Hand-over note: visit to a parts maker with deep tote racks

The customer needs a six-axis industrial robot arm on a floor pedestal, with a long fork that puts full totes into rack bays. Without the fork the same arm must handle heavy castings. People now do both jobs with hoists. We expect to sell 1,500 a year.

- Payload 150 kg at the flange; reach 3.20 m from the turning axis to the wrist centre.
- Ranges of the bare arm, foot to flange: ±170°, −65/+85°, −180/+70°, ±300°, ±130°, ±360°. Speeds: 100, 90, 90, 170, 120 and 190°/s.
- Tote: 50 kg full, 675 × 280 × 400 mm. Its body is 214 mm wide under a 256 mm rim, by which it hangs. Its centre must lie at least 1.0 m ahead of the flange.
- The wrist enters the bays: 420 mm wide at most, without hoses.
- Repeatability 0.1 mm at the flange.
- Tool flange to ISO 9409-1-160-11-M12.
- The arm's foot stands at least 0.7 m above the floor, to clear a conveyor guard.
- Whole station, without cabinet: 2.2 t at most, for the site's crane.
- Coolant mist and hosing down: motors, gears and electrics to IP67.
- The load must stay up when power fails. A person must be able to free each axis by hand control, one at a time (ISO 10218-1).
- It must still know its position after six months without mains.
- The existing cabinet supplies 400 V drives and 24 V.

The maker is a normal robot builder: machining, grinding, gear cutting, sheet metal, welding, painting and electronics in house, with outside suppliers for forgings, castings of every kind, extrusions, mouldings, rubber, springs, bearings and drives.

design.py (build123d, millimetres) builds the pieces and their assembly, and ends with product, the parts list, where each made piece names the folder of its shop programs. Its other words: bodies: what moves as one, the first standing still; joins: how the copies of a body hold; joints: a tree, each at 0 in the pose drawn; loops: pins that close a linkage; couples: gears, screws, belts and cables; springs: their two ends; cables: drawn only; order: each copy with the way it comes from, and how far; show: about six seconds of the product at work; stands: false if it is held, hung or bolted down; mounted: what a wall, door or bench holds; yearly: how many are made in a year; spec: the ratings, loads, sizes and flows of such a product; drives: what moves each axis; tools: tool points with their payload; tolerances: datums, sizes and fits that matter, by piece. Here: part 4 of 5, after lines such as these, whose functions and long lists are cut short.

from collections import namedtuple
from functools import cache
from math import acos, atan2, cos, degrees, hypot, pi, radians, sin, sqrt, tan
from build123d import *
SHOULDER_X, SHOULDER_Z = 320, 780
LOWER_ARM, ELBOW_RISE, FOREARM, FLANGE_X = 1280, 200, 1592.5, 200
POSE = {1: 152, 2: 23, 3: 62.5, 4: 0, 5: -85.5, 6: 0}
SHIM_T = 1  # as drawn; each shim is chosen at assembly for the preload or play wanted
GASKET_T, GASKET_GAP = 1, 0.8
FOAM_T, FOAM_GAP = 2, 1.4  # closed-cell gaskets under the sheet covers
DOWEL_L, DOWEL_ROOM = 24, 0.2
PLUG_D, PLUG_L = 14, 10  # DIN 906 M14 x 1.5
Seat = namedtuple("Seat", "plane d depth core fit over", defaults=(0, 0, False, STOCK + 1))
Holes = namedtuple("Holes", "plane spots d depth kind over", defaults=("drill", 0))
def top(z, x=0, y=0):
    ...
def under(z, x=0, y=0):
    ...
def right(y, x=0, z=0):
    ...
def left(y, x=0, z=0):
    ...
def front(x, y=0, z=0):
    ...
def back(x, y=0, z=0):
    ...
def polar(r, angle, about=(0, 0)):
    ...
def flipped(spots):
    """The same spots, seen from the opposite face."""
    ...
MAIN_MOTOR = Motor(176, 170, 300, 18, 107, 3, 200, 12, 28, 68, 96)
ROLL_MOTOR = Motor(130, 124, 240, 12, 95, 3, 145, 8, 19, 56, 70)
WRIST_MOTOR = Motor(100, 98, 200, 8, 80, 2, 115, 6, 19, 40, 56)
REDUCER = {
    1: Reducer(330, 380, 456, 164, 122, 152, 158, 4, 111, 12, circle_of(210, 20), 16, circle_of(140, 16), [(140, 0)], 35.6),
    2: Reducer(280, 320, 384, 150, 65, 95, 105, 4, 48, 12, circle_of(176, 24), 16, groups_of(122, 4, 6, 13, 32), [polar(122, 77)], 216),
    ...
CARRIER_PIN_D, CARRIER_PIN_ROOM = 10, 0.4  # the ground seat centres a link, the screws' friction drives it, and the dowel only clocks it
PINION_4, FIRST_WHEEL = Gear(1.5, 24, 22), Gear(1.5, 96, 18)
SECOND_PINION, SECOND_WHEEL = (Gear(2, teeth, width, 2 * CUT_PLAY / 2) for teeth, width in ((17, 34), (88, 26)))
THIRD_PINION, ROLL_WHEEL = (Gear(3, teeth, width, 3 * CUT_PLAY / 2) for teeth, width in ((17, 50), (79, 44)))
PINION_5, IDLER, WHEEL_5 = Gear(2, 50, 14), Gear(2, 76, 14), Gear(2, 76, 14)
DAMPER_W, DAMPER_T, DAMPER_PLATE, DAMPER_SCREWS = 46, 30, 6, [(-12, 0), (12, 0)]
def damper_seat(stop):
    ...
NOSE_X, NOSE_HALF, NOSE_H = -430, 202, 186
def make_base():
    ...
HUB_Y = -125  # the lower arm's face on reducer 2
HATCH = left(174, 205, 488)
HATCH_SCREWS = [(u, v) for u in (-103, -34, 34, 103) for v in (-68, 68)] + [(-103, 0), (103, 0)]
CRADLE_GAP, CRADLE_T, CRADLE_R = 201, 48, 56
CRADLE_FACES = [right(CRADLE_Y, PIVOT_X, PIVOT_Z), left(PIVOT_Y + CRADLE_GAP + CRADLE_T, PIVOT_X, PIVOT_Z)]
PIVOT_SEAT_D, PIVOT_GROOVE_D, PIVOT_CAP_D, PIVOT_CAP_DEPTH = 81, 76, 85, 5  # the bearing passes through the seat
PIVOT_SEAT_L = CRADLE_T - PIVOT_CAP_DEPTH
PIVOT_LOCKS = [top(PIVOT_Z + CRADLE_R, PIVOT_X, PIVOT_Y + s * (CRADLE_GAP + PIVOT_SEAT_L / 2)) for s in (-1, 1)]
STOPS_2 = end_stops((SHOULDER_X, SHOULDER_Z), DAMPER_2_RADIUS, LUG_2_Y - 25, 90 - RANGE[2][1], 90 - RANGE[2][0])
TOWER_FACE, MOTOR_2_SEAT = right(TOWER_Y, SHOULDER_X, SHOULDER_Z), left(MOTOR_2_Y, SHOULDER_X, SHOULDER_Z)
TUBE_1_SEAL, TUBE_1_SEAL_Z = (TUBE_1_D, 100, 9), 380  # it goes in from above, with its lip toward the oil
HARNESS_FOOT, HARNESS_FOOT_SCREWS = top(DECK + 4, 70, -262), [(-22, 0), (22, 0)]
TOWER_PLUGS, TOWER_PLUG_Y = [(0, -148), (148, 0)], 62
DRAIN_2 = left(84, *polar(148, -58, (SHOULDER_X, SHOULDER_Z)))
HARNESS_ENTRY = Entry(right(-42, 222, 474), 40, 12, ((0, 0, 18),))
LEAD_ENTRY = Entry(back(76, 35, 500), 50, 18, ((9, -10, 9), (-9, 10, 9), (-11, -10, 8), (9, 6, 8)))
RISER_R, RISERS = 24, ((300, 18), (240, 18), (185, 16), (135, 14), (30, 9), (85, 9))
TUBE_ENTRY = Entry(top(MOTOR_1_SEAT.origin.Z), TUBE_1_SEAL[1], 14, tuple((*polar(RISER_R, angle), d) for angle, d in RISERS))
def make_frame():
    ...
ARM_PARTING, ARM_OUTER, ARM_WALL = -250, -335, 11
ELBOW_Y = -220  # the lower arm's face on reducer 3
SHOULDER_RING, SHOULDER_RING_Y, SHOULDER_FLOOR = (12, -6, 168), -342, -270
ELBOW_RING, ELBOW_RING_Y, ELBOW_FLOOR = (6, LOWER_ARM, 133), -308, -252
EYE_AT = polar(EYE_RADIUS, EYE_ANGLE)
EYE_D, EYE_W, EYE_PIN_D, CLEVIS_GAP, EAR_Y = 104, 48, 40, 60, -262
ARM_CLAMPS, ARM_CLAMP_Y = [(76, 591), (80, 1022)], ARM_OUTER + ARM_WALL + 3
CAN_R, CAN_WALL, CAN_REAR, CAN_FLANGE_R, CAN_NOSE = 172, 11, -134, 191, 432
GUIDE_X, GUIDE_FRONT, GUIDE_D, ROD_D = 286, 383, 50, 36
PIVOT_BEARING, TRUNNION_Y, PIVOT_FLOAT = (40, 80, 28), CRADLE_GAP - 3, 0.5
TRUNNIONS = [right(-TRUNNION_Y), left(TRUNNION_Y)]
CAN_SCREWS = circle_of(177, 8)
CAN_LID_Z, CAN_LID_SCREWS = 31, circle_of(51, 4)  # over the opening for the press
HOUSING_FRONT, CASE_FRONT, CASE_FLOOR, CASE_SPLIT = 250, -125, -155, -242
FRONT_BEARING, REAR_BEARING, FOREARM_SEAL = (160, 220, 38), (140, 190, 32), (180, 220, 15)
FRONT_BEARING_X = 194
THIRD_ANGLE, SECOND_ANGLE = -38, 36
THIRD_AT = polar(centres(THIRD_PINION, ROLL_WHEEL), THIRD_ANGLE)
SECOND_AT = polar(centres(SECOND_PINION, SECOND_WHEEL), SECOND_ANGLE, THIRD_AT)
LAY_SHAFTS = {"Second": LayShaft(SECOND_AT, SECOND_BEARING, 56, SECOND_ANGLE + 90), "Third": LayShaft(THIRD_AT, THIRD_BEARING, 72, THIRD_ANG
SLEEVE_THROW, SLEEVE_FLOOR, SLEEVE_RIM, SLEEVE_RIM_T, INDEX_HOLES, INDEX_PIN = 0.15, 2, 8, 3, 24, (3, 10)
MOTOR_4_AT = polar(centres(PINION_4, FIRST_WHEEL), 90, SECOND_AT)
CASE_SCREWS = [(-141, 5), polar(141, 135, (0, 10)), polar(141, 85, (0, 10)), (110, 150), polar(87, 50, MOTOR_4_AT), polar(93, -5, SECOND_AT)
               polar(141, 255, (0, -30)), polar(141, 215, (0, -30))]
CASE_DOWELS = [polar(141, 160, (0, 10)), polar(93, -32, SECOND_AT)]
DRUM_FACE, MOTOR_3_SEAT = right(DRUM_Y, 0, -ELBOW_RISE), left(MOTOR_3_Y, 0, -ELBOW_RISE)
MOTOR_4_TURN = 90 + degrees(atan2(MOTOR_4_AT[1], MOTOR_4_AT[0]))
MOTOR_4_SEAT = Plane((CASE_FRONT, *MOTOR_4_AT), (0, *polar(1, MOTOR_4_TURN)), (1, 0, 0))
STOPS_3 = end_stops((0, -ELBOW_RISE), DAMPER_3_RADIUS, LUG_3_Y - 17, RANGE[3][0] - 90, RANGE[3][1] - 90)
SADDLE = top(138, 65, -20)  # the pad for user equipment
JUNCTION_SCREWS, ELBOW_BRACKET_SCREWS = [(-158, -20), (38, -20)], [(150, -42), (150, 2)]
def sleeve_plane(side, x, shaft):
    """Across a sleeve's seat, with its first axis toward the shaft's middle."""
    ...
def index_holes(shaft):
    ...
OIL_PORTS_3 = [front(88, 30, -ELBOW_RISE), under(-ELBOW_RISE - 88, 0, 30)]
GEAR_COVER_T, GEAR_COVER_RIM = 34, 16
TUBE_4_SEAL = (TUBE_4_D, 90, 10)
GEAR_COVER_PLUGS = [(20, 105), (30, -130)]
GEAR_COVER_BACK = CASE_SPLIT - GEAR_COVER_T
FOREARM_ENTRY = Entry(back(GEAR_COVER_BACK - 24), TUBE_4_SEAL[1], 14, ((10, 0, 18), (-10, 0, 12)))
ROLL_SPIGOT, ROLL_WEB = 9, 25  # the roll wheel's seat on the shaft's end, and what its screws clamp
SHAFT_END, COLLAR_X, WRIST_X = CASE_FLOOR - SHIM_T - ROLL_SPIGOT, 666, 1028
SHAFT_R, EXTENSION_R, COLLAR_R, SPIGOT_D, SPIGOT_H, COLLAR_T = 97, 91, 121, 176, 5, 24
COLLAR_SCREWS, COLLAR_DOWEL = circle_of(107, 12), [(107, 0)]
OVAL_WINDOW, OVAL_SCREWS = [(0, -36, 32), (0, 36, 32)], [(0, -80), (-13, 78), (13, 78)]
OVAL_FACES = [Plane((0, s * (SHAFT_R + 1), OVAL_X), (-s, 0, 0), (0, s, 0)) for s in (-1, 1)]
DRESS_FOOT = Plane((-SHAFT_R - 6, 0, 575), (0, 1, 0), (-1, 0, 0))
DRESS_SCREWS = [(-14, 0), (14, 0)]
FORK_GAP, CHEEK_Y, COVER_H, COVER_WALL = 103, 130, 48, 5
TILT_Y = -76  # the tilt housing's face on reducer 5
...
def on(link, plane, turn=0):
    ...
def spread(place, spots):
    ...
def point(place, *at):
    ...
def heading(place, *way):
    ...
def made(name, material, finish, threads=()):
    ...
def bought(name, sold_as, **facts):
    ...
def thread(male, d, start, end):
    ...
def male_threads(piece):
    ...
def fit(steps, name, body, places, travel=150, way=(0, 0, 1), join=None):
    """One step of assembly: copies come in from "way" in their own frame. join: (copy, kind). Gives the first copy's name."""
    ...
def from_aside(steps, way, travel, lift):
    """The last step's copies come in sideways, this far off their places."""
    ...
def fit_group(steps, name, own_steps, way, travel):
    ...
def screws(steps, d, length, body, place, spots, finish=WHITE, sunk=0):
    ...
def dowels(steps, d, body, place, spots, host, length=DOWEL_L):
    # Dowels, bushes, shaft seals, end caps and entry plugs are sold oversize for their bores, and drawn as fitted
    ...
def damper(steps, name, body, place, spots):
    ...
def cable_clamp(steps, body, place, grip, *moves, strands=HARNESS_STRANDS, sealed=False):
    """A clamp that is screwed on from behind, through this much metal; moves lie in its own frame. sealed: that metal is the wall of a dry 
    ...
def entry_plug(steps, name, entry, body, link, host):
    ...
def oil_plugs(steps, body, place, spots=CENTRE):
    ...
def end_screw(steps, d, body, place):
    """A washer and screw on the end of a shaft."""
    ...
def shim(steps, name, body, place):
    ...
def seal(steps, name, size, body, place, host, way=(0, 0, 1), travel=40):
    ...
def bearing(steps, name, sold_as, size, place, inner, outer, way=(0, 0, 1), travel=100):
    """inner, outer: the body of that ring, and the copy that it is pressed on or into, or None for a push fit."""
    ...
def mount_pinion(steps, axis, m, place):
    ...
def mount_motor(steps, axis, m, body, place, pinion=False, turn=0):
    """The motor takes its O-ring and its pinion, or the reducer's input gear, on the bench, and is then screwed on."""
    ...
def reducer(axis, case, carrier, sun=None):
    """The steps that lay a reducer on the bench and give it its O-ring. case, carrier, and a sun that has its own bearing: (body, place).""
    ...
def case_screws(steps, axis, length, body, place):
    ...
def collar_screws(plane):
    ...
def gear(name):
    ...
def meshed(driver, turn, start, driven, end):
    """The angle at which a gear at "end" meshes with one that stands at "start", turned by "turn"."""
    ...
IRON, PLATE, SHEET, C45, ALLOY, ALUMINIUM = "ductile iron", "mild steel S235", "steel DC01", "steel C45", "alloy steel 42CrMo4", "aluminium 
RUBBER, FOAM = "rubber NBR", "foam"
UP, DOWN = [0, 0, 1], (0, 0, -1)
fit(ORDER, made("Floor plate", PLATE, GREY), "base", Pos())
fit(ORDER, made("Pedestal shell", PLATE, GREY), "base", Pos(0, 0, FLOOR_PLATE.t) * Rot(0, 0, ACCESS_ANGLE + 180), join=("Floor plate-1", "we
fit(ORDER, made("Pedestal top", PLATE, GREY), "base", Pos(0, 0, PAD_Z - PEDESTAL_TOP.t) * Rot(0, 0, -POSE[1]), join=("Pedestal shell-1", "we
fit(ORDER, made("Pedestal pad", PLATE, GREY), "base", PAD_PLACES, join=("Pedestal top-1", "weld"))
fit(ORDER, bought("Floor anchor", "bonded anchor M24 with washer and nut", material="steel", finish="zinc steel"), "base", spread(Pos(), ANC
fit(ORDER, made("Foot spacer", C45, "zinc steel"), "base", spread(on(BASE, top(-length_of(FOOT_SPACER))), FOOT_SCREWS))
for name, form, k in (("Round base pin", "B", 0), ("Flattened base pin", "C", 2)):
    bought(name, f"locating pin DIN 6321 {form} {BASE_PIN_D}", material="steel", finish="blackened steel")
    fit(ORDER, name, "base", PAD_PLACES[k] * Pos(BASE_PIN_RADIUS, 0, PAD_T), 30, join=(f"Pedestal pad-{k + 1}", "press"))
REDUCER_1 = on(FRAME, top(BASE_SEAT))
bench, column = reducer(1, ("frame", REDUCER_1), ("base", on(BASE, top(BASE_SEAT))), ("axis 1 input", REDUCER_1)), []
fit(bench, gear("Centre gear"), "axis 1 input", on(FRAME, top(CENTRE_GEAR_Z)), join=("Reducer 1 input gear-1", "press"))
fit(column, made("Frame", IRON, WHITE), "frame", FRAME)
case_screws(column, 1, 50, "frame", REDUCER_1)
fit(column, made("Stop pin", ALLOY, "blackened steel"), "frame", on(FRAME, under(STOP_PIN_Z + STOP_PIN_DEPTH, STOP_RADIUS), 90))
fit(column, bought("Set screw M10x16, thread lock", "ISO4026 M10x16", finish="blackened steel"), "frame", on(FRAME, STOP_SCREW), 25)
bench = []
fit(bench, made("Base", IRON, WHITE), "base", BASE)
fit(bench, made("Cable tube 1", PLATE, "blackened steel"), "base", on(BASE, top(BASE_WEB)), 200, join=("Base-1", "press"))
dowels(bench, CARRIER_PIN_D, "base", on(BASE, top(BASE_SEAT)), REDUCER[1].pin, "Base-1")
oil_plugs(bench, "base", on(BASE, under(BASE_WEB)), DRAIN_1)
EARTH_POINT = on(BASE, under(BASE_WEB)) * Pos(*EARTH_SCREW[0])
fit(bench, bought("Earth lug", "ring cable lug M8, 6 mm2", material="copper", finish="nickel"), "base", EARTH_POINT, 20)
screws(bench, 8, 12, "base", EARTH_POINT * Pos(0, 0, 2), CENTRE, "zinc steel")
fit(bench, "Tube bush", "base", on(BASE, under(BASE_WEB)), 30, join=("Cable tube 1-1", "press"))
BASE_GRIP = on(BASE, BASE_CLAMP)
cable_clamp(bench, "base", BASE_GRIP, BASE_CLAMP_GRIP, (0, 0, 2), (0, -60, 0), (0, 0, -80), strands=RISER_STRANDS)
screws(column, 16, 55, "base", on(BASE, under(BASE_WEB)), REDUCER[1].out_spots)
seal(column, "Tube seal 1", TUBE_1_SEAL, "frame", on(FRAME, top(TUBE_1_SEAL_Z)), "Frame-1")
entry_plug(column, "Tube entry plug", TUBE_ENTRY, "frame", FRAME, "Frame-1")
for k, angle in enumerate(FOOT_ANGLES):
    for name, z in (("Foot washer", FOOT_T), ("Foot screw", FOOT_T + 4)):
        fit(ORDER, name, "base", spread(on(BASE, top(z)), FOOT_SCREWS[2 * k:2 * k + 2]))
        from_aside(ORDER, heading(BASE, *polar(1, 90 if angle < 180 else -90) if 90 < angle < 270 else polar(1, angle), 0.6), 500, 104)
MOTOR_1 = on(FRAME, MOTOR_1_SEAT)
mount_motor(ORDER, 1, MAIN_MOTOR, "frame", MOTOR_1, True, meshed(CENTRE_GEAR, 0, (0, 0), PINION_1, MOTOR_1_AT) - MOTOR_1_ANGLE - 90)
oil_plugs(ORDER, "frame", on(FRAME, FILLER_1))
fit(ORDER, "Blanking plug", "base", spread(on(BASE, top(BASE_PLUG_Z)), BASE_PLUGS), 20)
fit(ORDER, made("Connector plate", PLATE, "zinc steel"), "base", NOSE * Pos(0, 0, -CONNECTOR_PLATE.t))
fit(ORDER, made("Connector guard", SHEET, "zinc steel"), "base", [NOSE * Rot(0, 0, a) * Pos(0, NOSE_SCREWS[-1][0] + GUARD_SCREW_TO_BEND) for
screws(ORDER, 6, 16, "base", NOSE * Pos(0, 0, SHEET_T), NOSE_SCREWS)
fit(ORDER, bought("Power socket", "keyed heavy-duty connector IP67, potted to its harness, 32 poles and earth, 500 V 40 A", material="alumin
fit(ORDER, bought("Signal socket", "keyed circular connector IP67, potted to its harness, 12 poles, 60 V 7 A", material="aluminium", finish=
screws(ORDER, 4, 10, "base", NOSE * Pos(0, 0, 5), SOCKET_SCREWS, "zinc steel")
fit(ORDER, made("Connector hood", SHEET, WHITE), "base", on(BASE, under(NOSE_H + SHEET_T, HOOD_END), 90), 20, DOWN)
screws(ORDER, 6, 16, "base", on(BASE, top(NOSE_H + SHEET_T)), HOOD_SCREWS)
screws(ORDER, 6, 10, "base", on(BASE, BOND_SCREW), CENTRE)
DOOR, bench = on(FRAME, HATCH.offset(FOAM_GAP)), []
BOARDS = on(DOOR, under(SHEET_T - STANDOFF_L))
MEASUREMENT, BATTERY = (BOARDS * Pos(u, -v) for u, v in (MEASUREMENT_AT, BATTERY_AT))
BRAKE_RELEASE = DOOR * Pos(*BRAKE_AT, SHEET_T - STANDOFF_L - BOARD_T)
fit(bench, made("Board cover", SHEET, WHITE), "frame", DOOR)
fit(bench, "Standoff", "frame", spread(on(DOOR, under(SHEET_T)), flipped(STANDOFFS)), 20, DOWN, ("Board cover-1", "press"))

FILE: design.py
fit(bench, "Button boot", "frame", spread(DOOR * Pos(*BRAKE_AT), BUTTONS), 15, join=("Board cover-1", "snap"))
fit(bench, made("Measurement board", "FR4", "green plastic"), "frame", MEASUREMENT, 30)
fit(bench, made("Brake release board", "FR4", "green plastic"), "frame", BRAKE_RELEASE, 30, DOWN)
fit(bench, bought("Backup battery", "primary battery pack 3.6 V 7 Ah with fuse and plug", material="ABS", finish="blue plastic", grams=75), "frame", BATTERY, 30)
screws(bench, 3, 6, "frame", BOARDS * Pos(0, 0, BOARD_T), flipped(STANDOFFS), "zinc steel")
entry_plug(ORDER, "Harness entry plug", HARNESS_ENTRY, "frame", FRAME, "Frame-1")
entry_plug(ORDER, "Lead entry plug", LEAD_ENTRY, "frame", FRAME, "Frame-1")
fit(ORDER, made("Board gasket", FOAM, "black rubber"), "frame", on(FRAME, HATCH), 20)
fit_group(ORDER, "boards", bench, heading(DOOR), SERVICE_GAP)
screws(ORDER, 6, 12, "frame", DOOR * Pos(0, 0, SHEET_T), [spot for spot in HATCH_SCREWS if spot not in GUARD_SCREWS])
fit(ORDER, made("Button guard", PLATE, WHITE), "frame", DOOR * Pos(0, 0, SHEET_T), 20)
screws(ORDER, 6, 20, "frame", DOOR * Pos(0, 0, SHEET_T + BUTTON_GUARD.t), GUARD_SCREWS)
bench, HARNESS_POST = [], on(FRAME, HARNESS_FOOT, 180) * Pos(0, SCREW_TO_BEND)
FRAME_GRIP = on(on(HARNESS_POST, leg_plane(HARNESS_BRACKET)), top(SHEET_T, *HARNESS_CLAMP[0]), HARNESS_CLAMP[1])
fit(bench, made("Harness bracket", SHEET, WHITE), "frame", HARNESS_POST)
cable_clamp(bench, "frame", FRAME_GRIP, SHEET_T)
fit_group(ORDER, "harness bracket", bench, UP, 40)
screws(ORDER, 8, 16, "frame", on(FRAME, HARNESS_FOOT.offset(SHEET_T)), HARNESS_FOOT_SCREWS)

# ---- axis 2
REDUCER_2, MOTOR_2 = on(FRAME, left(HUB_Y, SHOULDER_X, SHOULDER_Z)), on(FRAME, MOTOR_2_SEAT)
# The stop pin and the dampers of axes 2, 3 and 5 lie just beyond the controller's ranges.
DAMPER = bought("Damper", f"polyurethane buffer {DAMPER_W} x {DAMPER_W} x {DAMPER_T} on a steel back", material="steel", finish="black rubber", grams=150)
fit_group(ORDER, "reducer 2", reducer(2, ("frame", REDUCER_2), ("lower arm", on(ARM, left(HUB_Y)))), heading(REDUCER_2, *DOWN), 100)
case_screws(ORDER, 2, 50, "frame", REDUCER_2)
mount_motor(ORDER, 2, MAIN_MOTOR, "frame", MOTOR_2)
oil_plugs(ORDER, "frame", on(FRAME, left(TOWER_PLUG_Y, SHOULDER_X, SHOULDER_Z)), TOWER_PLUGS)
oil_plugs(ORDER, "frame", on(FRAME, DRAIN_2))
for stop in STOPS_2:
    damper(ORDER, DAMPER, "frame", on(FRAME, damper_seat(stop)), DAMPER_SCREWS)
bench, ARM_GRIPS = [], [on(ARM, left(ARM_CLAMP_Y, *spot)) for spot in ARM_CLAMPS]
fit(bench, made("Lower arm", IRON, WHITE), "lower arm", ARM)
for axis, seat in ((2, left(HUB_Y)), (3, left(ELBOW_Y, 0, LOWER_ARM))):
    dowels(bench, CARRIER_PIN_D, "lower arm", on(ARM, seat), REDUCER[axis].pin, "Lower arm-1")
for (x, z), place in zip(ARM_CLAMPS, ARM_GRIPS):  # drawn in with the harness through the elbow's ring
    cable_clamp(bench, "lower arm", place, ARM_CLAMP_Y - ARM_OUTER + 4, (0, 0, 31.5), (40 - x, z - 1090, 0), (-30, 1090 - LOWER_ARM, 0), (0, 0, -80))
fit_group(ORDER, "lower arm", bench, heading(ARM, 0, -1, 0), 200)
screws(ORDER, 16, 160, "lower arm", on(ARM, right(SHOULDER_FLOOR + 8)), flipped(REDUCER[2].out_spots))

# ---- arm housing with axis 4 and the drive of axis 3
upper, bench = [], []
fit(upper, made("Arm housing", IRON, WHITE), "arm housing", HOUSING)
fit(bench, made("Forearm shaft", IRON, WHITE), "forearm", SHAFT)
seal(bench, "Forearm seal", FOREARM_SEAL, "arm housing", on(HOUSING, front(HOUSING_FRONT - FOREARM_SEAL[2])), "Arm housing-1", DOWN, 450)
bearing(bench, "Front bearing", "tapered roller bearing 32932,", FRONT_BEARING, on(HOUSING, front(FRONT_BEARING_X)), ("forearm", "Forearm shaft-1"), ("arm housing", None), DOWN, 420)
fit_group(upper, "forearm shaft", bench, heading(HOUSING, 1, 0, 0), 450)
bearing(upper, "Rear bearing", "tapered roller bearing 32928,", REAR_BEARING, on(HOUSING, front(CASE_FLOOR)), ("forearm", "Forearm shaft-1"), ("arm housing", None), DOWN, 140)


def shaft_sleeves(steps, side, x, host):
    for stage, shaft in LAY_SHAFTS.items():
        mouth, length = on(HOUSING, sleeve_plane(side, x, shaft)), length_of(SLEEVES[stage])
        if side == front:
            shim(steps, f"{stage} shaft", "arm housing", mouth * Pos(0, 0, -length - SHIM_T))
        dowels(steps, INDEX_PIN[0], "arm housing", mouth * Pos(0, 0, -INDEX_PIN[1] / 2), index_holes(shaft)[:1], host, INDEX_PIN[1])
        fit(steps, made(f"{stage} shaft sleeve", C45, STEEL), "arm housing", mouth * Pos(0, 0, -length), 120)


def pinion_shaft(stage, number, journal, wheel, wheel_z, turn):
    """The steps that press a shaft's wheel and both its bearings on, over the anvil of the bench press."""
    at, size = LAY_SHAFTS[stage].at, LAY_SHAFTS[stage].bearing
    steps, body, place = [], f"{stage.lower()} shaft", on(HOUSING, back(CASE_FLOOR + journal[1], *at), turn)
    shaft = fit(steps, gear(f"{stage} pinion shaft"), body, place)
    fit(steps, bought(f"{stage} shaft key", "parallel key DIN 6885 A " + ("8 x 7 x 20" if stage == "Second" else "10 x 8 x 25"), material="steel C45", finish=STEEL), body, place, 30, (1, 0, 0))
    fit(steps, gear(wheel), body, place * Pos(0, 0, wheel_z), 70, DOWN if stage == "Second" else UP, (shaft, "press"))
    for x, way in ((CASE_FLOOR + size[2], DOWN), (CASE_SPLIT, UP)):
        bearing(steps, f"{stage} shaft bearing", f"tapered roller bearing {number},", size, on(HOUSING, back(x, *at)), (body, shaft), ("arm housing", None), way, 120)
    return steps


THIRD_SPOT, SECOND_SPOT, MOTOR_4_SPOT = flipped([THIRD_AT, SECOND_AT, MOTOR_4_AT])
THIRD_TURN = meshed(ROLL_WHEEL, -POSE[4], (0, 0), THIRD_PINION, THIRD_SPOT)
SECOND_TURN = meshed(SECOND_WHEEL, THIRD_TURN, THIRD_SPOT, SECOND_PINION, SECOND_SPOT)
shaft_sleeves(upper, back, CASE_FLOOR, "Arm housing-1")
shim(upper, "Forearm", "forearm", on(ROLLED, back(CASE_FLOOR)))
# Each wheel reaches between the next shaft's bearings, so the train is meshed sideways in a lifting jig and lowered as one.
bench = []
fit(bench, gear("Roll wheel"), "forearm", on(ROLLED, back(CASE_FLOOR - SHIM_T)))
fit_group(bench, "third shaft", pinion_shaft("Third", 30206, THIRD_JOURNAL, "Second wheel", 69, THIRD_TURN), heading(HOUSING, 0, *polar(1, THIRD_ANGLE)), 100)
fit_group(bench, "second shaft", pinion_shaft("Second", 30204, SECOND_JOURNAL, "First wheel", 20, SECOND_TURN), heading(HOUSING, 0, *polar(1, SECOND_ANGLE)), 100)
fit_group(upper, "gear train", bench, heading(HOUSING, -1, 0, 0), 150)
screws(upper, 10, 45, "forearm", on(ROLLED, back(SHAFT_END - ROLL_WEB)), ROLL_WHEEL_HOLES, "blackened steel")
fit(upper, made("Cable tube 4", PLATE, "blackened steel"), "forearm", on(ROLLED, back(SHAFT_END)), join=("Roll wheel-1", "press"))
SPLIT = on(HOUSING, back(CASE_SPLIT))
dowels(upper, 8, "arm housing", SPLIT, flipped(CASE_DOWELS), "Arm housing-1")
bench = []
fit(bench, made("Gear cover", IRON, WHITE), "arm housing", HOUSING)
shaft_sleeves(bench, front, CASE_SPLIT, "Gear cover-1")
fit_group(upper, "gear cover", bench, heading(SPLIT), 80)
screws(upper, 8, 25, "arm housing", SPLIT * Pos(0, 0, GEAR_COVER_RIM - 1), flipped(CASE_SCREWS))
seal(upper, "Tube seal 4", TUBE_4_SEAL, "arm housing", on(HOUSING, back(GEAR_COVER_BACK + TUBE_4_SEAL[2])), "Gear cover-1")
entry_plug(upper, "Forearm entry plug", FOREARM_ENTRY, "arm housing", HOUSING, "Gear cover-1")
oil_plugs(upper, "arm housing", on(HOUSING, back(GEAR_COVER_BACK)), flipped(GEAR_COVER_PLUGS))
MOTOR_3, MOTOR_4, REDUCER_3 = on(HOUSING, MOTOR_3_SEAT), on(HOUSING, MOTOR_4_SEAT), on(HOUSING, left(ELBOW_Y, 0, -ELBOW_RISE))
mount_motor(upper, 4, ROLL_MOTOR, "arm housing", MOTOR_4, True, -meshed(FIRST_WHEEL, SECOND_TURN, SECOND_SPOT, PINION_4, MOTOR_4_SPOT) - MOTOR_4_TURN)
fit_group(upper, "reducer 3", reducer(3, ("arm housing", REDUCER_3), ("lower arm", on(ARM, left(ELBOW_Y, 0, LOWER_ARM)))), heading(REDUCER_3, *DOWN), 280)
case_screws(upper, 3, 50, "arm housing", REDUCER_3)
mount_motor(upper, 3, MAIN_MOTOR, "arm housing", MOTOR_3)
for port in OIL_PORTS_3:
    oil_plugs(upper, "arm housing", on(HOUSING, port))
for stop in STOPS_3:
    damper(upper, DAMPER, "arm housing", on(HOUSING, damper_seat(stop)), DAMPER_SCREWS)
fit(upper, bought("Junction box", "harness junction box IP67 with keyed sockets, 500 V 40 A", material="aluminium", finish="#d9d4c3 paint", grams=900), "arm housing", on(HOUSING, SADDLE))
screws(upper, 8, 16, "arm housing", on(HOUSING, SADDLE.offset(4)), JUNCTION_SCREWS)
bench, ELBOW_POST = [], on(HOUSING, SADDLE) * Pos(ELBOW_BRACKET_SCREWS[0][0] - SCREW_TO_BEND, JUNCTION_SCREWS[0][1]) * Rot(0, 0, 90)
ELBOW_GRIP = on(on(ELBOW_POST, leg_plane(ELBOW_BRACKET)), under(0, *ELBOW_CLAMP[0]), ELBOW_CLAMP[1])
fit(bench, made("Elbow bracket", SHEET, WHITE), "arm housing", ELBOW_POST)
cable_clamp(bench, "arm housing", ELBOW_GRIP, SHEET_T)
fit_group(upper, "elbow bracket", bench, heading(ELBOW_POST), 150)
screws(upper, 8, 16, "arm housing", on(HOUSING, SADDLE.offset(SHEET_T)), ELBOW_BRACKET_SCREWS)
fit_group(ORDER, "upper arm", upper, heading(ARM, 0, 1, 0), 200)
screws(ORDER, 16, 55, "lower arm", on(ARM, right(ELBOW_FLOOR + 5, 0, LOWER_ARM)), flipped(REDUCER[3].out_spots))
for face in OVAL_FACES:
    fit(ORDER, made("Oval gasket", FOAM, "black rubber"), "forearm", on(SHAFT, face), 20)
    fit(ORDER, made("Oval cover", SHEET, BLACK), "forearm", on(SHAFT, face.offset(FOAM_GAP)), 20)
    screws(ORDER, 6, 12, "forearm", on(SHAFT, face.offset(FOAM_GAP + SHEET_T)), OVAL_SCREWS)
dowels(ORDER, 8, "forearm", on(SHAFT, top(COLLAR_X)), COLLAR_DOWEL, "Forearm shaft-1")
fit(ORDER, made("Arm extension", IRON, WHITE), "forearm", on(SHAFT, top(COLLAR_X)), 40)
collar_screws(top(COLLAR_X + COLLAR_T))

# ---- axis 6 in the tilt housing
REDUCER_6, MOTOR_6, DISC = on(TILT, back(DISC_SEAT)), on(TILT, back(TILT_FRONT)), on(TOOL, front(FLANGE_X))
bench, hand, wrist = [], [], []
fit(bench, made("Motor flange", C45, WHITE), "tilt housing", on(TILT, front(TILT_FRONT)))
mount_motor(bench, 6, WRIST_MOTOR, "tilt housing", MOTOR_6)
fit(hand, made("Tilt housing", IRON, WHITE), "tilt housing", TILT)
dowels(hand, CARRIER_PIN_D, "tilt housing", on(TILT, right(TILT_Y)), REDUCER[5].pin, "Tilt housing-1")
dowels(hand, 8, "tilt housing", on(TILT, front(TILT_FRONT)), TILT_DOWELS, "Tilt housing-1")
fit_group(hand, "motor 6 on its flange", bench, heading(DISC), 230)
fit_group(hand, "reducer 6", reducer(6, ("tilt housing", REDUCER_6), ("turning disc", on(TOOL, back(DISC_SEAT)))), heading(DISC), 80)
case_screws(hand, 6, 70, "tilt housing", REDUCER_6)
oil_plugs(hand, "tilt housing", on(on(TILT, front(TILT_FRONT)), OIL_PORT_6))
fit(hand, made("Tilt gasket", FOAM, "black rubber"), "tilt housing", on(TILT, back(TILT_REAR)), 20)
fit(hand, made("Tilt cover", SHEET, WHITE), "tilt housing", on(TILT, back(TILT_REAR - FOAM_GAP)), 20)
screws(hand, 6, 12, "tilt housing", on(TILT, back(TILT_REAR - FOAM_GAP - SHEET_T)), TILT_LID_SCREWS)
bench = []
fit(bench, made("Turning disc", C45, "nickel"), "turning disc", DISC * Pos(0, 0, -DISC_T))
dowels(bench, CARRIER_PIN_D, "turning disc", on(TOOL, back(DISC_SEAT)), REDUCER[6].pin, "Turning disc-1")
fit_group(hand, "turning disc", bench, heading(DISC), 40)
screws(hand, 10, 25, "turning disc", DISC * Pos(0, 0, -TOOL_RECESS_L - DISC_COUNTERBORE), flipped(REDUCER[6].out_spots), sunk=DISC_T)

# ---- axis 5 in the wrist housing
REDUCER_5, MOTOR_5, bench = on(WRIST, right(TILT_Y)), on(WRIST, left(MOTOR_PLATE_T - CHEEK_Y, MOTOR_5_X), 180), []
IDLER_TURN = meshed(WHEEL_5, 0, (0, 0), IDLER, (IDLER_X, 0))
PINION_5_TURN = 180 - meshed(IDLER, IDLER_TURN, (IDLER_X, 0), PINION_5, (MOTOR_5_X, 0))
fit(wrist, made("Wrist housing", IRON, WHITE), "forearm", WRIST)
bought("Wrist damper", f"polyurethane buffer 84 x 32 x {WRIST_DAMPER_T} on a steel back", material="steel", finish="black rubber", grams=150)
for seat in WRIST_DAMPER_SEATS:
    damper(wrist, "Wrist damper", "forearm", on(WRIST, seat), WRIST_DAMPER_SCREWS)
cable_clamp(wrist, "forearm", on(WRIST, WRIST_CLAMP), WRIST_CLAMP_GRIP, (0, 0, 40), (0, 90, 0), strands=FOREARM_ENTRY.holes, sealed=True)
fit_group(wrist, "tilt housing", hand, heading(WRIST, 1, 0, 0), 300)
fit_group(wrist, "reducer 5", reducer(5, ("forearm", REDUCER_5), ("tilt housing", on(TILT, right(TILT_Y))), ("axis 5 input", REDUCER_5)), heading(REDUCER_5), 90)
case_screws(wrist, 5, 20, "forearm", REDUCER_5)
CARRIER_5 = on(TILT, right(TILT_Y - round(CARRIER_BACK * REDUCER[5].length) - 1))
fit(wrist, bought("Safety washer", "serrated safety washer M10", material="spring steel", finish="blackened steel"), "tilt housing", spread(CARRIER_5, REDUCER[5].out_spots), 40)
screws(wrist, 10, 65, "tilt housing", CARRIER_5 * Pos(0, 0, SAFETY_WASHER[2]), REDUCER[5].out_spots, "blackened steel")
seal(wrist, "Support seal", SUPPORT_SEAL, "forearm", on(WRIST, left(SUPPORT_SEAL_Y)), "Wrist housing-1")
support = []
fit(support, made("Support shaft", C45, "nickel"), "tilt housing", on(TILT, left(TILT_SIDE - 4)))
bearing(support, "Support bearing", "sealed ball bearing 61918,", SUPPORT_BEARING, on(WRIST, left(CHEEK_Y - SUPPORT_BEARING[2])), ("tilt housing", "Support shaft-1"), ("forearm", None), DOWN)
fit_group(wrist, "support shaft", support, heading(WRIST, 0, 1, 0), 150)
screws(wrist, 8, 70, "tilt housing", on(TILT, left(CHEEK_Y + 3)), SUPPORT_SCREWS)
fit(bench, made("Motor plate", C45, "blackened steel"), "forearm", on(WRIST, right(MOTOR_PLATE_T - CHEEK_Y, MOTOR_5_X)))
mount_motor(bench, 5, WRIST_MOTOR, "forearm", MOTOR_5, turn=PINION_5_TURN)
fit_group(wrist, "motor 5 on its plate", bench, heading(REDUCER_5), 250)
screws(wrist, 6, 20, "forearm", on(WRIST, right(-CHEEK_Y, MOTOR_5_X)), MOTOR_PLATE_SCREWS)
mount_pinion(wrist, 5, WRIST_MOTOR, MOTOR_5 * Rot(0, 0, PINION_5_TURN))
fit(wrist, made("Idler pin", ALLOY, STEEL), "forearm", on(WRIST, right(-FORK_GAP - 1, IDLER_X)), 60, join=("Wrist housing-1", "press"))
bench, IDLER_PLACE = [], on(WRIST, right(GEAR_5_Y + IDLER_HUB, IDLER_X), IDLER_TURN)
fit(bench, gear("Idler gear"), "idler", IDLER_PLACE)
bearing(bench, "Idler bearing", "ball bearing 6204 C4,", IDLER_BEARING, IDLER_PLACE * Pos(0, 0, IDLER_HUB), ("forearm", "Idler pin-1"), ("idler", "Idler gear-1"), DOWN)
bought("Circlip", "circlip DIN 472 47 x 1.75", material="spring steel", finish="blackened steel", flexible=True)
fit(bench, "Circlip", "idler", IDLER_PLACE, 20, DOWN, ("Idler gear-1", "snap"))
fit_group(wrist, "idler", bench, heading(IDLER_PLACE), 40)
fit(wrist, gear("Wheel 5"), "axis 5 input", on(WRIST, right(GEAR_5_Y)), 40)
for body, x in (("forearm", IDLER_X), ("axis 5 input", 0)):
    end_screw(wrist, 6, body, on(WRIST, right(GEAR_5_Y - WHEEL_5.width, x)))
for face in (right(-CHEEK_Y), left(CHEEK_Y)):
    lid = on(WRIST, face.offset(GASKET_GAP))
    fit(wrist, made("Wrist gasket", RUBBER, "black rubber"), "forearm", on(WRIST, face), 60)
    fit(wrist, made("Wrist cover", "aluminium A356", WHITE), "forearm", lid, 60)
    screws(wrist, 6, 16, "forearm", lid * Pos(0, 0, COVER_SEAT), COVER_SCREWS)
    for port in OIL_PORTS_5:
        oil_plugs(wrist, "forearm", on(lid, port))
dowels(wrist, 8, "forearm", on(SHAFT, under(WRIST_X)), COLLAR_DOWEL, "Wrist housing-1")
fit_group(ORDER, "wrist", wrist, heading(WRIST, 1, 0, 0), 60)
collar_screws(under(WRIST_X - COLLAR_T))
DRESS_FEET = [on(SHAFT, DRESS_FOOT), on(WRIST, WRIST_DRESS_FOOT)]
DRESS_CLAMPS = [DRESS_FEET[0] * Rot(0, 0, 180) * Pos(0, SCREW_TO_BEND), DRESS_FEET[1] * Pos(0, SCREW_TO_BEND)]
fit(ORDER, made("Dress bracket", SHEET, "zinc steel"), "forearm", DRESS_CLAMPS, 40)
bought("Grommet", "split cable grommet, hole 36, sheet 3, bore 29", material=RUBBER, finish="black rubber")
for k, (foot, clamp) in enumerate(zip(DRESS_FEET, DRESS_CLAMPS), 1):
    screws(ORDER, 8, 16, "forearm", foot * Pos(0, 0, SHEET_T), DRESS_SCREWS)
    fit(ORDER, "Grommet", "forearm", on(clamp, leg_plane(DRESS_BRACKET)) * Pos(0, DRESS_H), 15, join=(f"Dress bracket-{k}", "snap"))

# ---- balancer, closed under a press, and jacked out to length by the threads in its cover; both ends of the rod are screwed home with thread lock
can, guide, plunger, eye = [], [], [], []
EYE, GUIDE = on(BALANCER, right(0, EYE_X)), on(BALANCER, front(GUIDE_FRONT + GUIDE_HEAD - GUIDE_L))
fit(can, made("Balancer housing", IRON, WHITE), "balancer", BALANCER)
fit(guide, made("Guide tube", C45, "zinc steel"), "balancer", GUIDE, join=("Balancer housing-1", "press"))
bought("Guide bush", "wrapped plain bush ISO 3547, PTFE-lined, dry running, {1} x {0} x {2}".format(*GUIDE_BUSH), material="phosphor bronze", finish="phosphor bronze")
for z, way in ((0, DOWN), (GUIDE_L - ROD_WIPER[2] - GUIDE_BUSH[2], UP)):
    fit(guide, "Guide bush", "balancer", GUIDE * Pos(0, 0, z), 60, way, ("Guide tube-1", "press"))
bought("Rod wiper", "metal-cased rod wiper {} x {} x {}".format(*ROD_WIPER), material=RUBBER, finish="black rubber")
fit(guide, "Rod wiper", "balancer", GUIDE * Pos(0, 0, GUIDE_L - ROD_WIPER[2]), 20, join=("Guide tube-1", "press"))
fit_group(can, "rod guide", guide, heading(GUIDE), 300)
for name, coil in reversed(SPRINGS.items()):
    fit(can, made(name, "spring steel", "blackened steel"), "balancer", on(BALANCER, front(coil.start)), 560, DOWN)
fit(plunger, made("Piston", C45, "blackened steel", [thread(False, ROD_THREAD, (0, 0, 0), (0, 0, length_of(PISTON)))]), "balancer rod", on(BALANCER, front(PISTON_X)))
fit(plunger, made("Piston rod", ALLOY, "chrome", male_threads(ROD)), "balancer rod", on(BALANCER, front(PISTON_X)), 50)
fit_group(can, "piston and rod", plunger, heading(BALANCER, -1, 0, 0), 620)
fit(can, made("Balancer cover", IRON, WHITE), "balancer", on(BALANCER, back(CAN_REAR)), 40)
screws(can, 10, 35, "balancer", on(BALANCER, back(CAN_REAR - 16)), CAN_SCREWS, "blackened steel")
fit(eye, made("Rod eye", IRON, WHITE, [thread(False, ROD_THREAD, (-EYE_NECK, 0, 0), (EYE_THREAD_L - EYE_NECK, 0, 0))]), "balancer rod", EYE)
bearing(eye, "Eye bearing", "spherical roller bearing 22208 C3,", EYE_BEARING, EYE * Pos(0, 0, -EYE_BEARING[2] / 2), ("lower arm", "Eye pin-1"), ("balancer rod", None))
fit(eye, made("Eye cover", C45, "blackened steel"), "balancer rod", EYE * Pos(0, 0, EYE_BEARING[2] / 2), 30, join=("Rod eye-1", "press"))
for side, host in ((top(EYE_BEARING[2] / 2), "Eye cover-1"), (under(-EYE_BEARING[2] / 2), "Rod eye-1")):
    seal(eye, "Eye seal", EYE_SEAL, "balancer rod", on(EYE, side.offset(3.5)), host)
    fit(eye, made("Eye spacer", C45, "blackened steel"), "lower arm", on(EYE, side), 30)
bought("Grease plug", "screw plug M{} x {} with thread sealant".format(*GREASE_PLUG), material="steel", finish=WHITE, threads=[thread(True, GREASE_PLUG[0], (0, 0, 0), (0, 0, -GREASE_PLUG[1]))])
for port in GREASE_PORTS:
    fit(eye, "Grease plug", "balancer rod", on(EYE, port.offset(-1)), 20)
fit_group(can, "rod eye", eye, heading(BALANCER, 1, 0, 0), 80)
fit_group(ORDER, "balancer", can, heading(BALANCER, -1, 0, 0.35), 700)
# Each bearing is pressed on its shaft on the bench, passes through the cradle's arm with it, and slides into the trunnion.
for side, face, trunnion, lock in zip(("right", "left"), CRADLE_FACES, TRUNNIONS, PIVOT_LOCKS):
    bench, seat = [], on(FRAME, face.offset(-PIVOT_CAP_DEPTH))
    shaft = fit(bench, made("Pivot shaft", ALLOY, STEEL), "frame", seat * Pos(0, 0, -PIVOT_SEAT_L - PIVOT_REACH), join=("Frame-1", "press"))
    bearing(bench, "Pivot bearing", "sealed spherical roller bearing BS2-2208-2RS,", PIVOT_BEARING, on(BALANCER, trunnion.offset(-PIVOT_BEARING[2])), ("frame", shaft), ("balancer", None), DOWN, 50)
    fit_group(ORDER, f"{side} pivot", bench, heading(seat), 90)
    fit(ORDER, bought("Set screw M8x16, thread lock", "ISO4026 M8x16", finish=WHITE), "frame", on(FRAME, lock.offset(PIVOT_GROOVE_D / 2 + 16 - CRADLE_R)), 35)
    fit(ORDER, bought("Pivot cap", "sealing end cap 85 x 8", material="steel", finish=WHITE, grams=60), "frame", seat, 20, join=("Frame-1", "press"))
EYE_PIN_END = EAR_Y + length_of(EYE_PIN)
fit(ORDER, made("Eye pin", ALLOY, WHITE), "lower arm", on(ARM, right(EYE_PIN_END, *EYE_AT)), 230, join=("Lower arm-1", "press"))
end_screw(ORDER, 12, "lower arm", on(ARM, left(EYE_PIN_END, *EYE_AT)))
# The jack screws come out once the eye is pinned, and only then does the lid go on.
fit(ORDER, made("Balancer lid", SHEET, WHITE), "balancer", on(BALANCER, back(CAN_REAR - CAN_LID_Z)), 20)
screws(ORDER, 6, 16, "balancer", on(BALANCER, back(CAN_REAR - CAN_LID_Z - SHEET_T)), CAN_LID_SCREWS)

# ---- tote fork, TIG welded
fork, FORK_X = [], FLANGE_X + ADAPTER_L + FORK_PLATE.t
fit(fork, made("Fork plate", ALUMINIUM, "aluminium"), "turning disc", DISC * Pos(0, 0, ADAPTER_L))
fit(fork, made("Fork beam", "aluminium 6063-T6", "aluminium"), "turning disc", [TOOL * Pos(FORK_X, y, BEAM_Z) for y in (-BEAM_Y, BEAM_Y)], 40, (1, 0, 0), ("Fork plate-1", "weld"))
fit(fork, made("Fork deck", ALUMINIUM, "aluminium"), "turning disc", TOOL * Pos(FORK_X + 410, 0, BEAM_Z + BEAM_H / 2 - FORK_DECK.t), 40, join=("Fork beam-1", "weld"))
for k, y in enumerate((-BEAM_Y, BEAM_Y), 1):
    fit(fork, made("Fork tip", ALUMINIUM, "aluminium"), "turning disc", on(TOOL, front(FORK_X + BEAM_L, y, BEAM_Z)), 40, join=(f"Fork beam-{k}", "weld"))
JOINS.append(["Fork deck-1", "Fork beam-2", "weld"])
bench = []
fit(bench, made("Tool adapter", ALUMINIUM, "aluminium"), "turning disc", DISC * Pos(0, 0, -6))
dowels(bench, 8, "turning disc", DISC * Pos(0, 0, ADAPTER_L), FORK_DOWELS, "Tool adapter-1")
fit_group(fork, "tool adapter", bench, heading(DISC, *DOWN), 40)
screws(fork, 8, 30, "turning disc", on(DISC, under(ADAPTER_L - 18)), FORK_SCREWS, "blackened steel")
dowels(ORDER, 12, "turning disc", DISC, [TOOL_PIN], "Turning disc-1")
fit_group(ORDER, "fork", fork, heading(DISC), 40)
screws(ORDER, 12, 50, "turning disc", DISC * Pos(0, 0, 32), TOOL_SCREWS)
from_aside(ORDER, heading(TOOL, *DOWN), 300, 110)
fit(ORDER, bought("Tote", "stacking tote 675 x 280 x 400", material="PP", finish="#a8101c plastic", prop=True), "turning disc", TOOL * Pos(FORK_X + 1070, 0, BEAM_Z + BEAM_H / 2), 320, join=("Fork beam-1", "rests"))
JOINS.append(["Tote-1", "Fork beam-2", "rests"])


# ---------------------------------------------------------------- motion
def hinge(name, carrier, body, place, **facts):
    return {"name": name, "type": "hinge", "on": carrier, "moves": body, "at": point(place), "axis": heading(place), **facts}


def spur(follows, drive, follower, driver, way=-1):
    ratio = way * GEARS[driver].gear.teeth / GEARS[follower].gear.teeth
    return {"follows": follows, "drive": drive, "ratio": ratio, "between": [follower + "-1", driver + "-1"]}


def cycloidal(follows, axis, way):
    return {"follows": follows, "drive": f"axis {axis}", "ratio": way * REDUCER[axis].ratio, "between": [f"Reducer {axis} input gear-1", f"Reducer {axis} carrier-1"], "unit": True}


PIN_BORE, PIN_POSITION = 40, 0.1  # holes for pins, plugs and the balancer's trunnions carry no gearing, and need lie no truer


def close_seats(cuts, main, position=0.05, pin_bore=PIN_BORE):
    """The tolerances of a casting: its seats and reamed holes are H7, and lie true to its main seat, of this diameter, and that seat's face."""
    seats = [cut for cut in cuts if isinstance(cut, Seat) and cut.fit]
    datum = next(cut for cut in seats if round(cut.d) == main)
    bores = [(cut, (0, 0)) for cut in seats] + [(cut, spot) for cut in cuts if isinstance(cut, Holes) and cut.kind.startswith("ream") for spot in cut.spots]
    return {"general": "ISO 2768-mK", "datums": [point(datum.plane.location, *polar(main / 2 + 3, 90), 0), point(datum.plane.location, *polar(datum.d / 2, 90), -datum.depth / 2)],
            "features": [{"at": point(cut.plane.location, *spot, -min(cut.depth / 2, 18)), "d": cut.d, "size": "H7",
                          **({} if cut is datum else {"position": position if cut.d > pin_bore else max(position, PIN_POSITION)})} for cut, spot in bores]}


LINKS = ["base", "frame", "lower arm", "arm housing", "forearm", "tilt housing", "turning disc"]
AXES = {1: REDUCER_1, 2: REDUCER_2, 3: REDUCER_3, 4: on(HOUSING, front(FRONT_BEARING_X)), 5: on(WRIST, left(0)), 6: on(TILT, front(DISC_SEAT))}
# The motor of each axis, and the rated and peak torque at the joint in N m
DRIVES = {1: ("Main motor", 1, 5000, 11100), 2: ("Main motor", 2, 6800, 15100), 3: ("Main motor", 3, 5600, 12250),
          4: ("Roll motor", 1, 1200, 3000), 5: ("Wrist motor", 2, 1135, 2800), 6: ("Wrist motor", 1, 600, 1500)}


def run(body, link, *spots, shift=(0, 0, 0)):
    return [(body, Vector(point(link, *(Vector(spot) + shift)))) for spot in spots]


def cable(d, *runs, finish="black rubber"):
    """A cable through these runs of points; at each it follows the arc through its neighbours."""
    bodies, spots = zip(*(stop for some in runs for stop in some))
    chords = [(b - a) / (b - a).length ** 2 for a, b in zip(spots, spots[1:])]
    ways = [a + b for a, b in zip([chords[0], *chords], [*chords, chords[-1]])]
    return {"d": d, "finish": finish, "through": [[body, list(spot), list(way.normalized())] for body, spot, way in zip(bodies, spots, ways)]}


def riser(k, socket_y, *sweep):
    """Strand k from its socket, through the base's clamp and round by these points, up the tube and out through the frame's plug."""
    foot = RISER_LEVELS[0]
    helix = [(*polar(RISER_R, RISERS[k][0] + POSE[1] * sin(pi / 2 * (z - foot) / (TUBE_1_TOP - foot)) ** 2), z) for z in RISER_LEVELS]
    return (run("base", BASE, (NOSE_X + 16, socket_y, 93)) + gripped("base", BASE_GRIP, RISER_STRANDS[k][0], -1) + run("base", BASE, *sweep, *helix[:3])
            + run("frame", BASE, *helix[3:]) + through_entry("frame", FRAME, TUBE_ENTRY, k)[::-1])


def gripped(body, place, u, way=1):
    """Straight through a clamp."""
    return run(body, place, *[(u, s * way * (CLAMP_L / 2 + 3), CLAMP_AXIS) for s in (-1, 0, 1)])

def through_entry(body, link, entry, hole):
    """Straight through a sealing plug, from outside."""
    u, v, _ = entry.holes[hole]
    return run(body, on(link, entry.plane), (u, v, 6), (u, v, -entry.length / 2), (u, v, -entry.length - 3))


def harness(k):
    """Strand -1, 0 or 1 from the frame's bracket through the lower arm to the elbow's bracket."""
    u = STRAND_PITCH * k
    return (gripped("frame", FRAME_GRIP, -u) + run("frame", FRAME, (198, -286, 562), (203, -328, 590), (228, -366, 634), shift=(15 * k, 0, -13 * k))
            + run("frame", ARM, (12 + u, -350, -81))
            + run("lower arm", ARM, (39, -318, 22), (48, -297, 134), (62, -294, 260), shift=(u, 0, 0))
            + [spot for place in ARM_GRIPS for spot in gripped("lower arm", place, u, -1)]
            + run("lower arm", ARM, (58, -287, 1120), (36, -284, 1202), (50, -278, 1245), shift=(u, 0, 0))
            + run("arm housing", ARM, (104 + u, -326, 1322))
            + run("arm housing", HOUSING, (-34 + 19 * k, -290, 70 - 6 * k), (-18 + 14 * k, -222, 172 - 14 * k), (74 + 4 * k, -160, 210 - 20 * k)) + gripped("arm housing", ELBOW_GRIP, u, -1))


def plug_of(body, place, m, side=0):
    return run(body, place, (35, side, 0), (0, side, 0), shift=motor_plug(m))


def into_wrist(hole, side):
    """Round the arm housing, into the forearm from behind, and on to motor 5."""
    y = FOREARM_ENTRY.holes[hole][0]
    return (run("arm housing", HOUSING, (172, 156, 40), (165, 130, -130), (125, 50, -265), (10, 10, -312), (-148, 0, -284), (-250, 0, -250), (-340, 0, -178), (-376, 0, -76), (-356, 0, -21), shift=(0, y, 0))
            + through_entry("arm housing", HOUSING, FOREARM_ENTRY, hole) + run("forearm", ROLLED, (-150, y, 0), (500, y, 0), (800, 25 + 0.7 * y, 0.7 * y))
            + gripped("forearm", on(WRIST, WRIST_CLAMP), y, -1) + plug_of("forearm", MOTOR_5, WRIST_MOTOR, side))


def breakout(entry, hole):
    """Where a cable's sheath ends inside the board room."""
    return through_entry("frame", FRAME, entry, hole)[2:]


def service_loop(d, entry, hole, bight, board, *ends):
    """Cores from a cable's breakout, in a bight, to a board on the cover."""
    return cable(d, breakout(entry, hole), run("frame", FRAME, *bight), run("frame", board, *ends))


def plugged(plug):
    return (*plug, 22), (*plug, 8)


def lead(board, plug, fan):
    """From a board's plug to where its harness fans out."""
    return cable(4, run("frame", board, fan, *plugged(plug)))


BRAKE_BACK = on(BRAKE_RELEASE, under(0))
SIGNAL_FAN, BRAKE_FAN = (24, 10, 60), (0, 18, 50)
BOX_SIDE, BOX_Z = SADDLE.origin.Y + 32, SADDLE.origin.Z + 24
# The risers are laid straight with axis 1 at zero, so they stand twisted here. They are torsion cable for 360 degrees a metre, and turn 170 either way in the 0.6 m between clamp and plug.
RISER_LEVELS = (100, 140, 210, 280, 350)
CABLES = [
    cable(5, run("base", BASE, (NOSE_X + 16, -122, 106), (-370, -122, 102), (-230, -85, 74)), run("base", EARTH_POINT, (-70, 0, 12), (-24, 0, 4)), finish="green plastic"),
    cable(18, riser(1, -100, (-205, -100, 39), (-23, -27, 64)), run("frame", FRAME, (-5, -25, 449), (35, -83, 495), (46, -142, 483), (47, -153, 479), (92, -250, 478)), harness(-1),
          run("arm housing", HOUSING, (148, 92, 210), (80, 138, 184), (20, 95, BOX_Z + 4), (12, 45, BOX_Z), (12, BOX_SIDE, BOX_Z))),
    cable(18, riser(0, -120, (-186, -120, 42), (-5, -32, 53)), run("frame", FRAME, (15, -24, 436), (49, -84, 482), (55, -105, 480), (65, -178, 452), (104, -250, 464)), harness(0), run("arm housing", HOUSING, (174, 62, 190), (176, 120, 140)), into_wrist(0, 14)),
    cable(18, through_entry("frame", FRAME, HARNESS_ENTRY, 0)[::-1], run("frame", FRAME, (183, -116, 448), (115, -180, 424), (108, -222, 432), (126, -255, 458)), harness(1),
          run("arm housing", HOUSING, (174, 68, 160), (124, 118, 156), (52, 84, BOX_Z - 4), (46, 45, BOX_Z - 4), (46, BOX_SIDE, BOX_Z - 4))),
    cable(12, run("arm housing", HOUSING, (76, BOX_SIDE, BOX_Z), (78, 50, BOX_Z - 2), (130, 105, 135)), into_wrist(1, -3)),
    cable(10, plug_of("forearm", MOTOR_5, WRIST_MOTOR, -17)[::-1], run("forearm", WRIST, (-356, 109, -17), (-350, 153, -26), (-254, 162, -30), (-164, 148, -6), (-50, 156, -4), (-2, 136, 0)),
          run("tilt housing", TILT, (12, 96, -6), (-1, 69, -2), (-24, 56, 0), (-54, 60, 0), (-93, 60, 0), (-104, 51, 0)), plug_of("tilt housing", MOTOR_6, WRIST_MOTOR)[1:]),
    cable(12, run("arm housing", HOUSING, (-25, BOX_SIDE, BOX_Z), (-25, 60, BOX_Z + 4), (-12, 168, 215), (50, 176, 222)), plug_of("arm housing", MOTOR_4, ROLL_MOTOR)),
    cable(14, run("arm housing", HOUSING, (-55, BOX_SIDE, BOX_Z), (-55, 70, BOX_Z), (-40, 230, 148), (40, 300, 60), (172, 360, -90), (180, 380, -170)), plug_of("arm housing", MOTOR_3, MAIN_MOTOR)),
    cable(14, riser(3, -60, (-192, -60, 42), (-23, 13, 69)), run("frame", FRAME, (-17, 17, 462), (-118, -3, 540), (-165, -11, 566), (-216, 3, 608), (-210, 58, 658)), plug_of("frame", MOTOR_1, MAIN_MOTOR, 10)),
    cable(16, riser(2, -80, (-200, -80, 42), (-51, -21, 40)), run("frame", FRAME, (-24, -2, 464), (-20, -5, 479), (115, -88, 544), (162, -97, 554), (270, -112, 568), (430, -100, 572), (545, -30, 622), (545, 160, 690), (510, 300, 765)),
          plug_of("frame", MOTOR_2, MAIN_MOTOR, 10)),
    cable(9, riser(5, 90, (-209, -20, 42), (-1, 22, 68)), run("frame", FRAME, (2, 24, 433), (18, 30, 506)), through_entry("frame", FRAME, LEAD_ENTRY, 0)),
    cable(9, riser(4, -40, (-181, -40, 42), (-68, -17, 23)), run("frame", FRAME, (20, 12, 451), (58, 26, 489)), through_entry("frame", FRAME, LEAD_ENTRY, 1)),
    cable(8, plug_of("frame", MOTOR_1, MAIN_MOTOR, -14)[::-1], run("frame", FRAME, (-218, 88, 678), (-213, 23, 684), (-100, 10, 635), (0, 14, 545)), through_entry("frame", FRAME, LEAD_ENTRY, 2)),
    cable(8, plug_of("frame", MOTOR_2, MAIN_MOTOR, -14)[::-1], run("frame", FRAME, (482, 320, 856), (330, 280, 895), (140, 200, 800), (55, 68, 640), (18, 50, 536)), through_entry("frame", FRAME, LEAD_ENTRY, 3)),
    # In the board room: the link and the brakes' supply; resolver and brake of motor 1, and of motor 2; the resolvers, and the brakes, of motors 3 to 6
    service_loop(5, LEAD_ENTRY, 0, [(103, 40, 508), (174, 19, 457), (169, 62, 440), (126, 126, 475)], MEASUREMENT, *plugged(LINK_PLUG)),
    service_loop(6, LEAD_ENTRY, 1, [(107, 22, 493), (236, 22, 545), (238, 31, 545), (206, 126, 526)], BRAKE_BACK, *plugged(*flipped([BRAKE_SUPPLY_PLUG]))),
    service_loop(5, LEAD_ENTRY, 2, [(132, -19, 477), (144, -24, 455), (137, 62, 411), (138, 68, 412)], MEASUREMENT, *plugged(RESOLVER_PLUGS[0])),
    service_loop(4, LEAD_ENTRY, 2, [(124, 13, 523), (212, 38, 564), (163, 93, 552), (159, 98, 550)], BRAKE_BACK, *plugged(flipped(BRAKE_PLUGS)[0])),
    service_loop(5, LEAD_ENTRY, 3, [(143, 22, 465), (156, 19, 458), (231, 40, 428), (196, 131, 440)], MEASUREMENT, *plugged(RESOLVER_PLUGS[1])),
    service_loop(4, LEAD_ENTRY, 3, [(124, -5, 530), (140, 26, 580), (144, 63, 580), (145, 71, 578)], BRAKE_BACK, *plugged(flipped(BRAKE_PLUGS)[1])),
    service_loop(10, HARNESS_ENTRY, 0, [(250, -19, 452), (283, 1, 433), (302, 84, 443), (247, 116, 470)], MEASUREMENT, SIGNAL_FAN),
    service_loop(7, HARNESS_ENTRY, 0, [(231, -24, 476), (308, 10, 497), (329, 60, 520), (227, 113, 541)], BRAKE_BACK, BRAKE_FAN),
    *[lead(MEASUREMENT, plug, SIGNAL_FAN) for plug in RESOLVER_PLUGS[2:]],
    *[lead(BRAKE_BACK, plug, BRAKE_FAN) for plug in flipped(BRAKE_PLUGS[2:])],
    *[cable(1.5, run("frame", BATTERY, (-22, 3 * pole, 17)), run("frame", MEASUREMENT, (4, 1.25 * pole, 16), (0, 1.25 * pole, 8), shift=BATTERY_PLUG), finish=colour)
      for pole, colour in ((1, "red plastic"), (-1, "black plastic"))],
    # The user's hose to the fork; while it is fitted the controller narrows axes 4 to 6, whose ranges are those of the bare robot
    cable(28, run("arm housing", HOUSING, (70, -12, SADDLE.origin.Z + JUNCTION_H), (98, 22, 230), (164, 99, 236), (258, 175, 123), (374, 146, 92)),
          run("forearm", ROLLED, (490, 54, 176), (573, 2, 191), (618, 0, 191), (850, 14, 214), (1050, 0, 212), (1202, 28, 230), (1325, 128, 283)),
          run("forearm", WRIST, (-185, 209, 190), (-150, 205, 10), (-83, 205, -95), (4, 205, -120)), run("tilt housing", TILT, (-74, 205, -111), (53, 205, -161)),
          run("turning disc", TOOL, (198, 258, -105), (294, 238, -56), (FORK_X + 48, 175, BEAM_Z), (FORK_X + 50, FORK_HALF, BEAM_Z))),
    # The user's leads: one laid round the top of the shoulder's ring, one hanging under it
    cable(9, run("frame", FRAME, (150, -318, 578), (178, -362, 650)), run("frame", ARM, (-144, -352, -23), (-137, -352, 41), (-81, -352, 112), (5, -350, 146), (56, -350, 132), (80, -350, 112))),
    cable(11, run("frame", FRAME, (49, -410, 748), (112, -392, 714), (161, -384, 654), (203, -384, 610), (263, -376, 581), (342, -364, 577), (408, -362, 601), (445, -362, 632))),
    cable(14, run("frame", FRAME, (-188, -394, 522), (-143, -394, 453), (-90, -392, 418), (-29, -390, 436), (24, -390, 513), (50, -390, 616), (58, -385, 700), (90, -370, 730), (130, -365, 690), (165, -355, 625),
                  (158, -318, 552), (157, -284, 514)), finish="#d8d6d8 plastic"),
]

if __name__ == "__main__":
    assembly = Compound(children=[
        PLACES["Floor plate"][0] * make_floor_plate(),  # Floor plate-1
        PLACES["Pedestal shell"][0] * make_pedestal_shell(),  # Pedestal shell-1
        PLACES["Pedestal top"][0] * make_pedestal_top(),  # Pedestal top-1
        *[place * make_pedestal_pad() for place in PLACES["Pedestal pad"]],  # Pedestal pad
        *[place * make_anchor() for place in PLACES["Floor anchor"]],  # Floor anchor
        *[place * make_foot_spacer() for place in PLACES["Foot spacer"]],  # Foot spacer
        PLACES["Round base pin"][0] * make_base_pin(False),  # Round base pin-1
        PLACES["Flattened base pin"][0] * make_base_pin(True),  # Flattened base pin-1
        PLACES["Reducer 1 case"][0] * make_reducer_case(1),  # Reducer 1 case-1
        PLACES["Reducer 1 carrier"][0] * make_reducer_carrier(1),  # Reducer 1 carrier-1
        *[place * make_reducer_bearing(1) for place in PLACES["Reducer 1 main bearing"]],  # Reducer 1 main bearing
        *[place * make_reducer_disc(1) for place in PLACES["Reducer 1 cycloid disc"]],  # Reducer 1 cycloid disc
        *[place * make_reducer_crank(1) for place in PLACES["Reducer 1 crank"]],  # Reducer 1 crank
        PLACES["Reducer 1 input gear"][0] * make_reducer_input(1),  # Reducer 1 input gear-1
        PLACES["O-ring for 380"][0] * make_o_ring(REDUCER[1].body, REDUCER[1].cord),  # O-ring for 380-1
        PLACES["Centre gear"][0] * make_centre_gear(),  # Centre gear-1
        PLACES["Frame"][0] * make_frame(),  # Frame-1
        PLACES["Tube seal 1"][0] * make_seal(TUBE_1_SEAL),  # Tube seal 1-1
        PLACES["Tube entry plug"][0] * make_entry_plug(TUBE_ENTRY),  # Tube entry plug-1
        PLACES["Tube bush"][0] * make_tube_bush(),  # Tube bush-1
        PLACES["Cable clamp for 6"][0] * make_cable_clamp(RISER_STRANDS),  # Cable clamp for 6-1
        *[place * make_screw(12, 50) for place in PLACES["Screw M12x50, thread lock"]],  # Screw M12x50, thread lock
        PLACES["Stop pin"][0] * make_stop_pin(),  # Stop pin-1
        PLACES["Set screw M10x16, thread lock"][0] * make_grub(10, 16),  # Set screw M10x16, thread lock-1
        PLACES["Base"][0] * make_base(),  # Base-1
        PLACES["Cable tube 1"][0] * make_cable_tube_1(),  # Cable tube 1-1
        *[place * make_dowel(CARRIER_PIN_D, DOWEL_L) for place in PLACES["Dowel 10x24"]],  # Dowel 10x24
        *[place * make_grub(PLUG_D, PLUG_L) for place in PLACES["Oil plug"]],  # Oil plug
        PLACES["Earth lug"][0] * make_earth_lug(),  # Earth lug-1
        PLACES["Screw M8x12, thread lock"][0] * make_screw(8, 12),  # Screw M8x12, thread lock-1
        *[place * make_screw(16, 55) for place in PLACES["Screw M16x55, thread lock"]],  # Screw M16x55, thread lock
        *[place * ring(*FOOT_WASHER) for place in PLACES["Foot washer"]],  # Foot washer
        *[place * make_screw(24, 100) for place in PLACES["Foot screw"]],  # Foot screw
        *[place * make_motor_housing(MAIN_MOTOR) for place in PLACES["Main motor housing"]],  # Main motor housing
        *[place * make_motor_stator(MAIN_MOTOR) for place in PLACES["Main motor stator"]],  # Main motor stator
        *[place * make_motor_brake(MAIN_MOTOR) for place in PLACES["Main motor brake"]],  # Main motor brake
        *[place * make_motor_resolver(MAIN_MOTOR) for place in PLACES["Main motor resolver"]],  # Main motor resolver
        *[place * make_motor_rotor(MAIN_MOTOR) for place in PLACES["Main motor rotor"]],  # Main motor rotor
        *[place * make_o_ring(MAIN_MOTOR.spigot, MAIN_MOTOR.cord) for place in PLACES["O-ring for 107"]],  # O-ring for 107
        PLACES["Pinion 1"][0] * make_pinion_1(),  # Pinion 1-1
        PLACES["End washer M10"][0] * ring(*END_WASHERS[10]),  # End washer M10-1
        PLACES["Screw M10x20, thread lock"][0] * make_screw(10, 20),  # Screw M10x20, thread lock-1
        *[place * make_screw(12, 35) for place in PLACES["Screw M12x35, thread lock"]],  # Screw M12x35, thread lock
        *[place * make_blanking_plug() for place in PLACES["Blanking plug"]],  # Blanking plug
        PLACES["Connector plate"][0] * make_connector_plate(),  # Connector plate-1
        *[place * make_connector_guard() for place in PLACES["Connector guard"]],  # Connector guard
        *[place * make_screw(6, 16) for place in PLACES["Screw M6x16, thread lock"]],  # Screw M6x16, thread lock

        PLACES["Power socket"][0] * make_power_socket(),  # Power socket-1
        PLACES["Signal socket"][0] * make_signal_socket(),  # Signal socket-1
        *[place * make_screw(4, 10) for place in PLACES["Screw M4x10, thread lock"]],  # Screw M4x10, thread lock
        PLACES["Connector hood"][0] * make_connector_hood(),  # Connector hood-1
        *[place * make_screw(6, 10) for place in PLACES["Screw M6x10, thread lock"]],  # Screw M6x10, thread lock
        PLACES["Board cover"][0] * make_board_cover(),  # Board cover-1
        *[place * make_standoff() for place in PLACES["Standoff"]],  # Standoff
        *[place * make_button_boot() for place in PLACES["Button boot"]],  # Button boot
        PLACES["Button guard"][0] * make_button_guard(),  # Button guard-1
        PLACES["Measurement board"][0] * make_measurement_board(),  # Measurement board-1
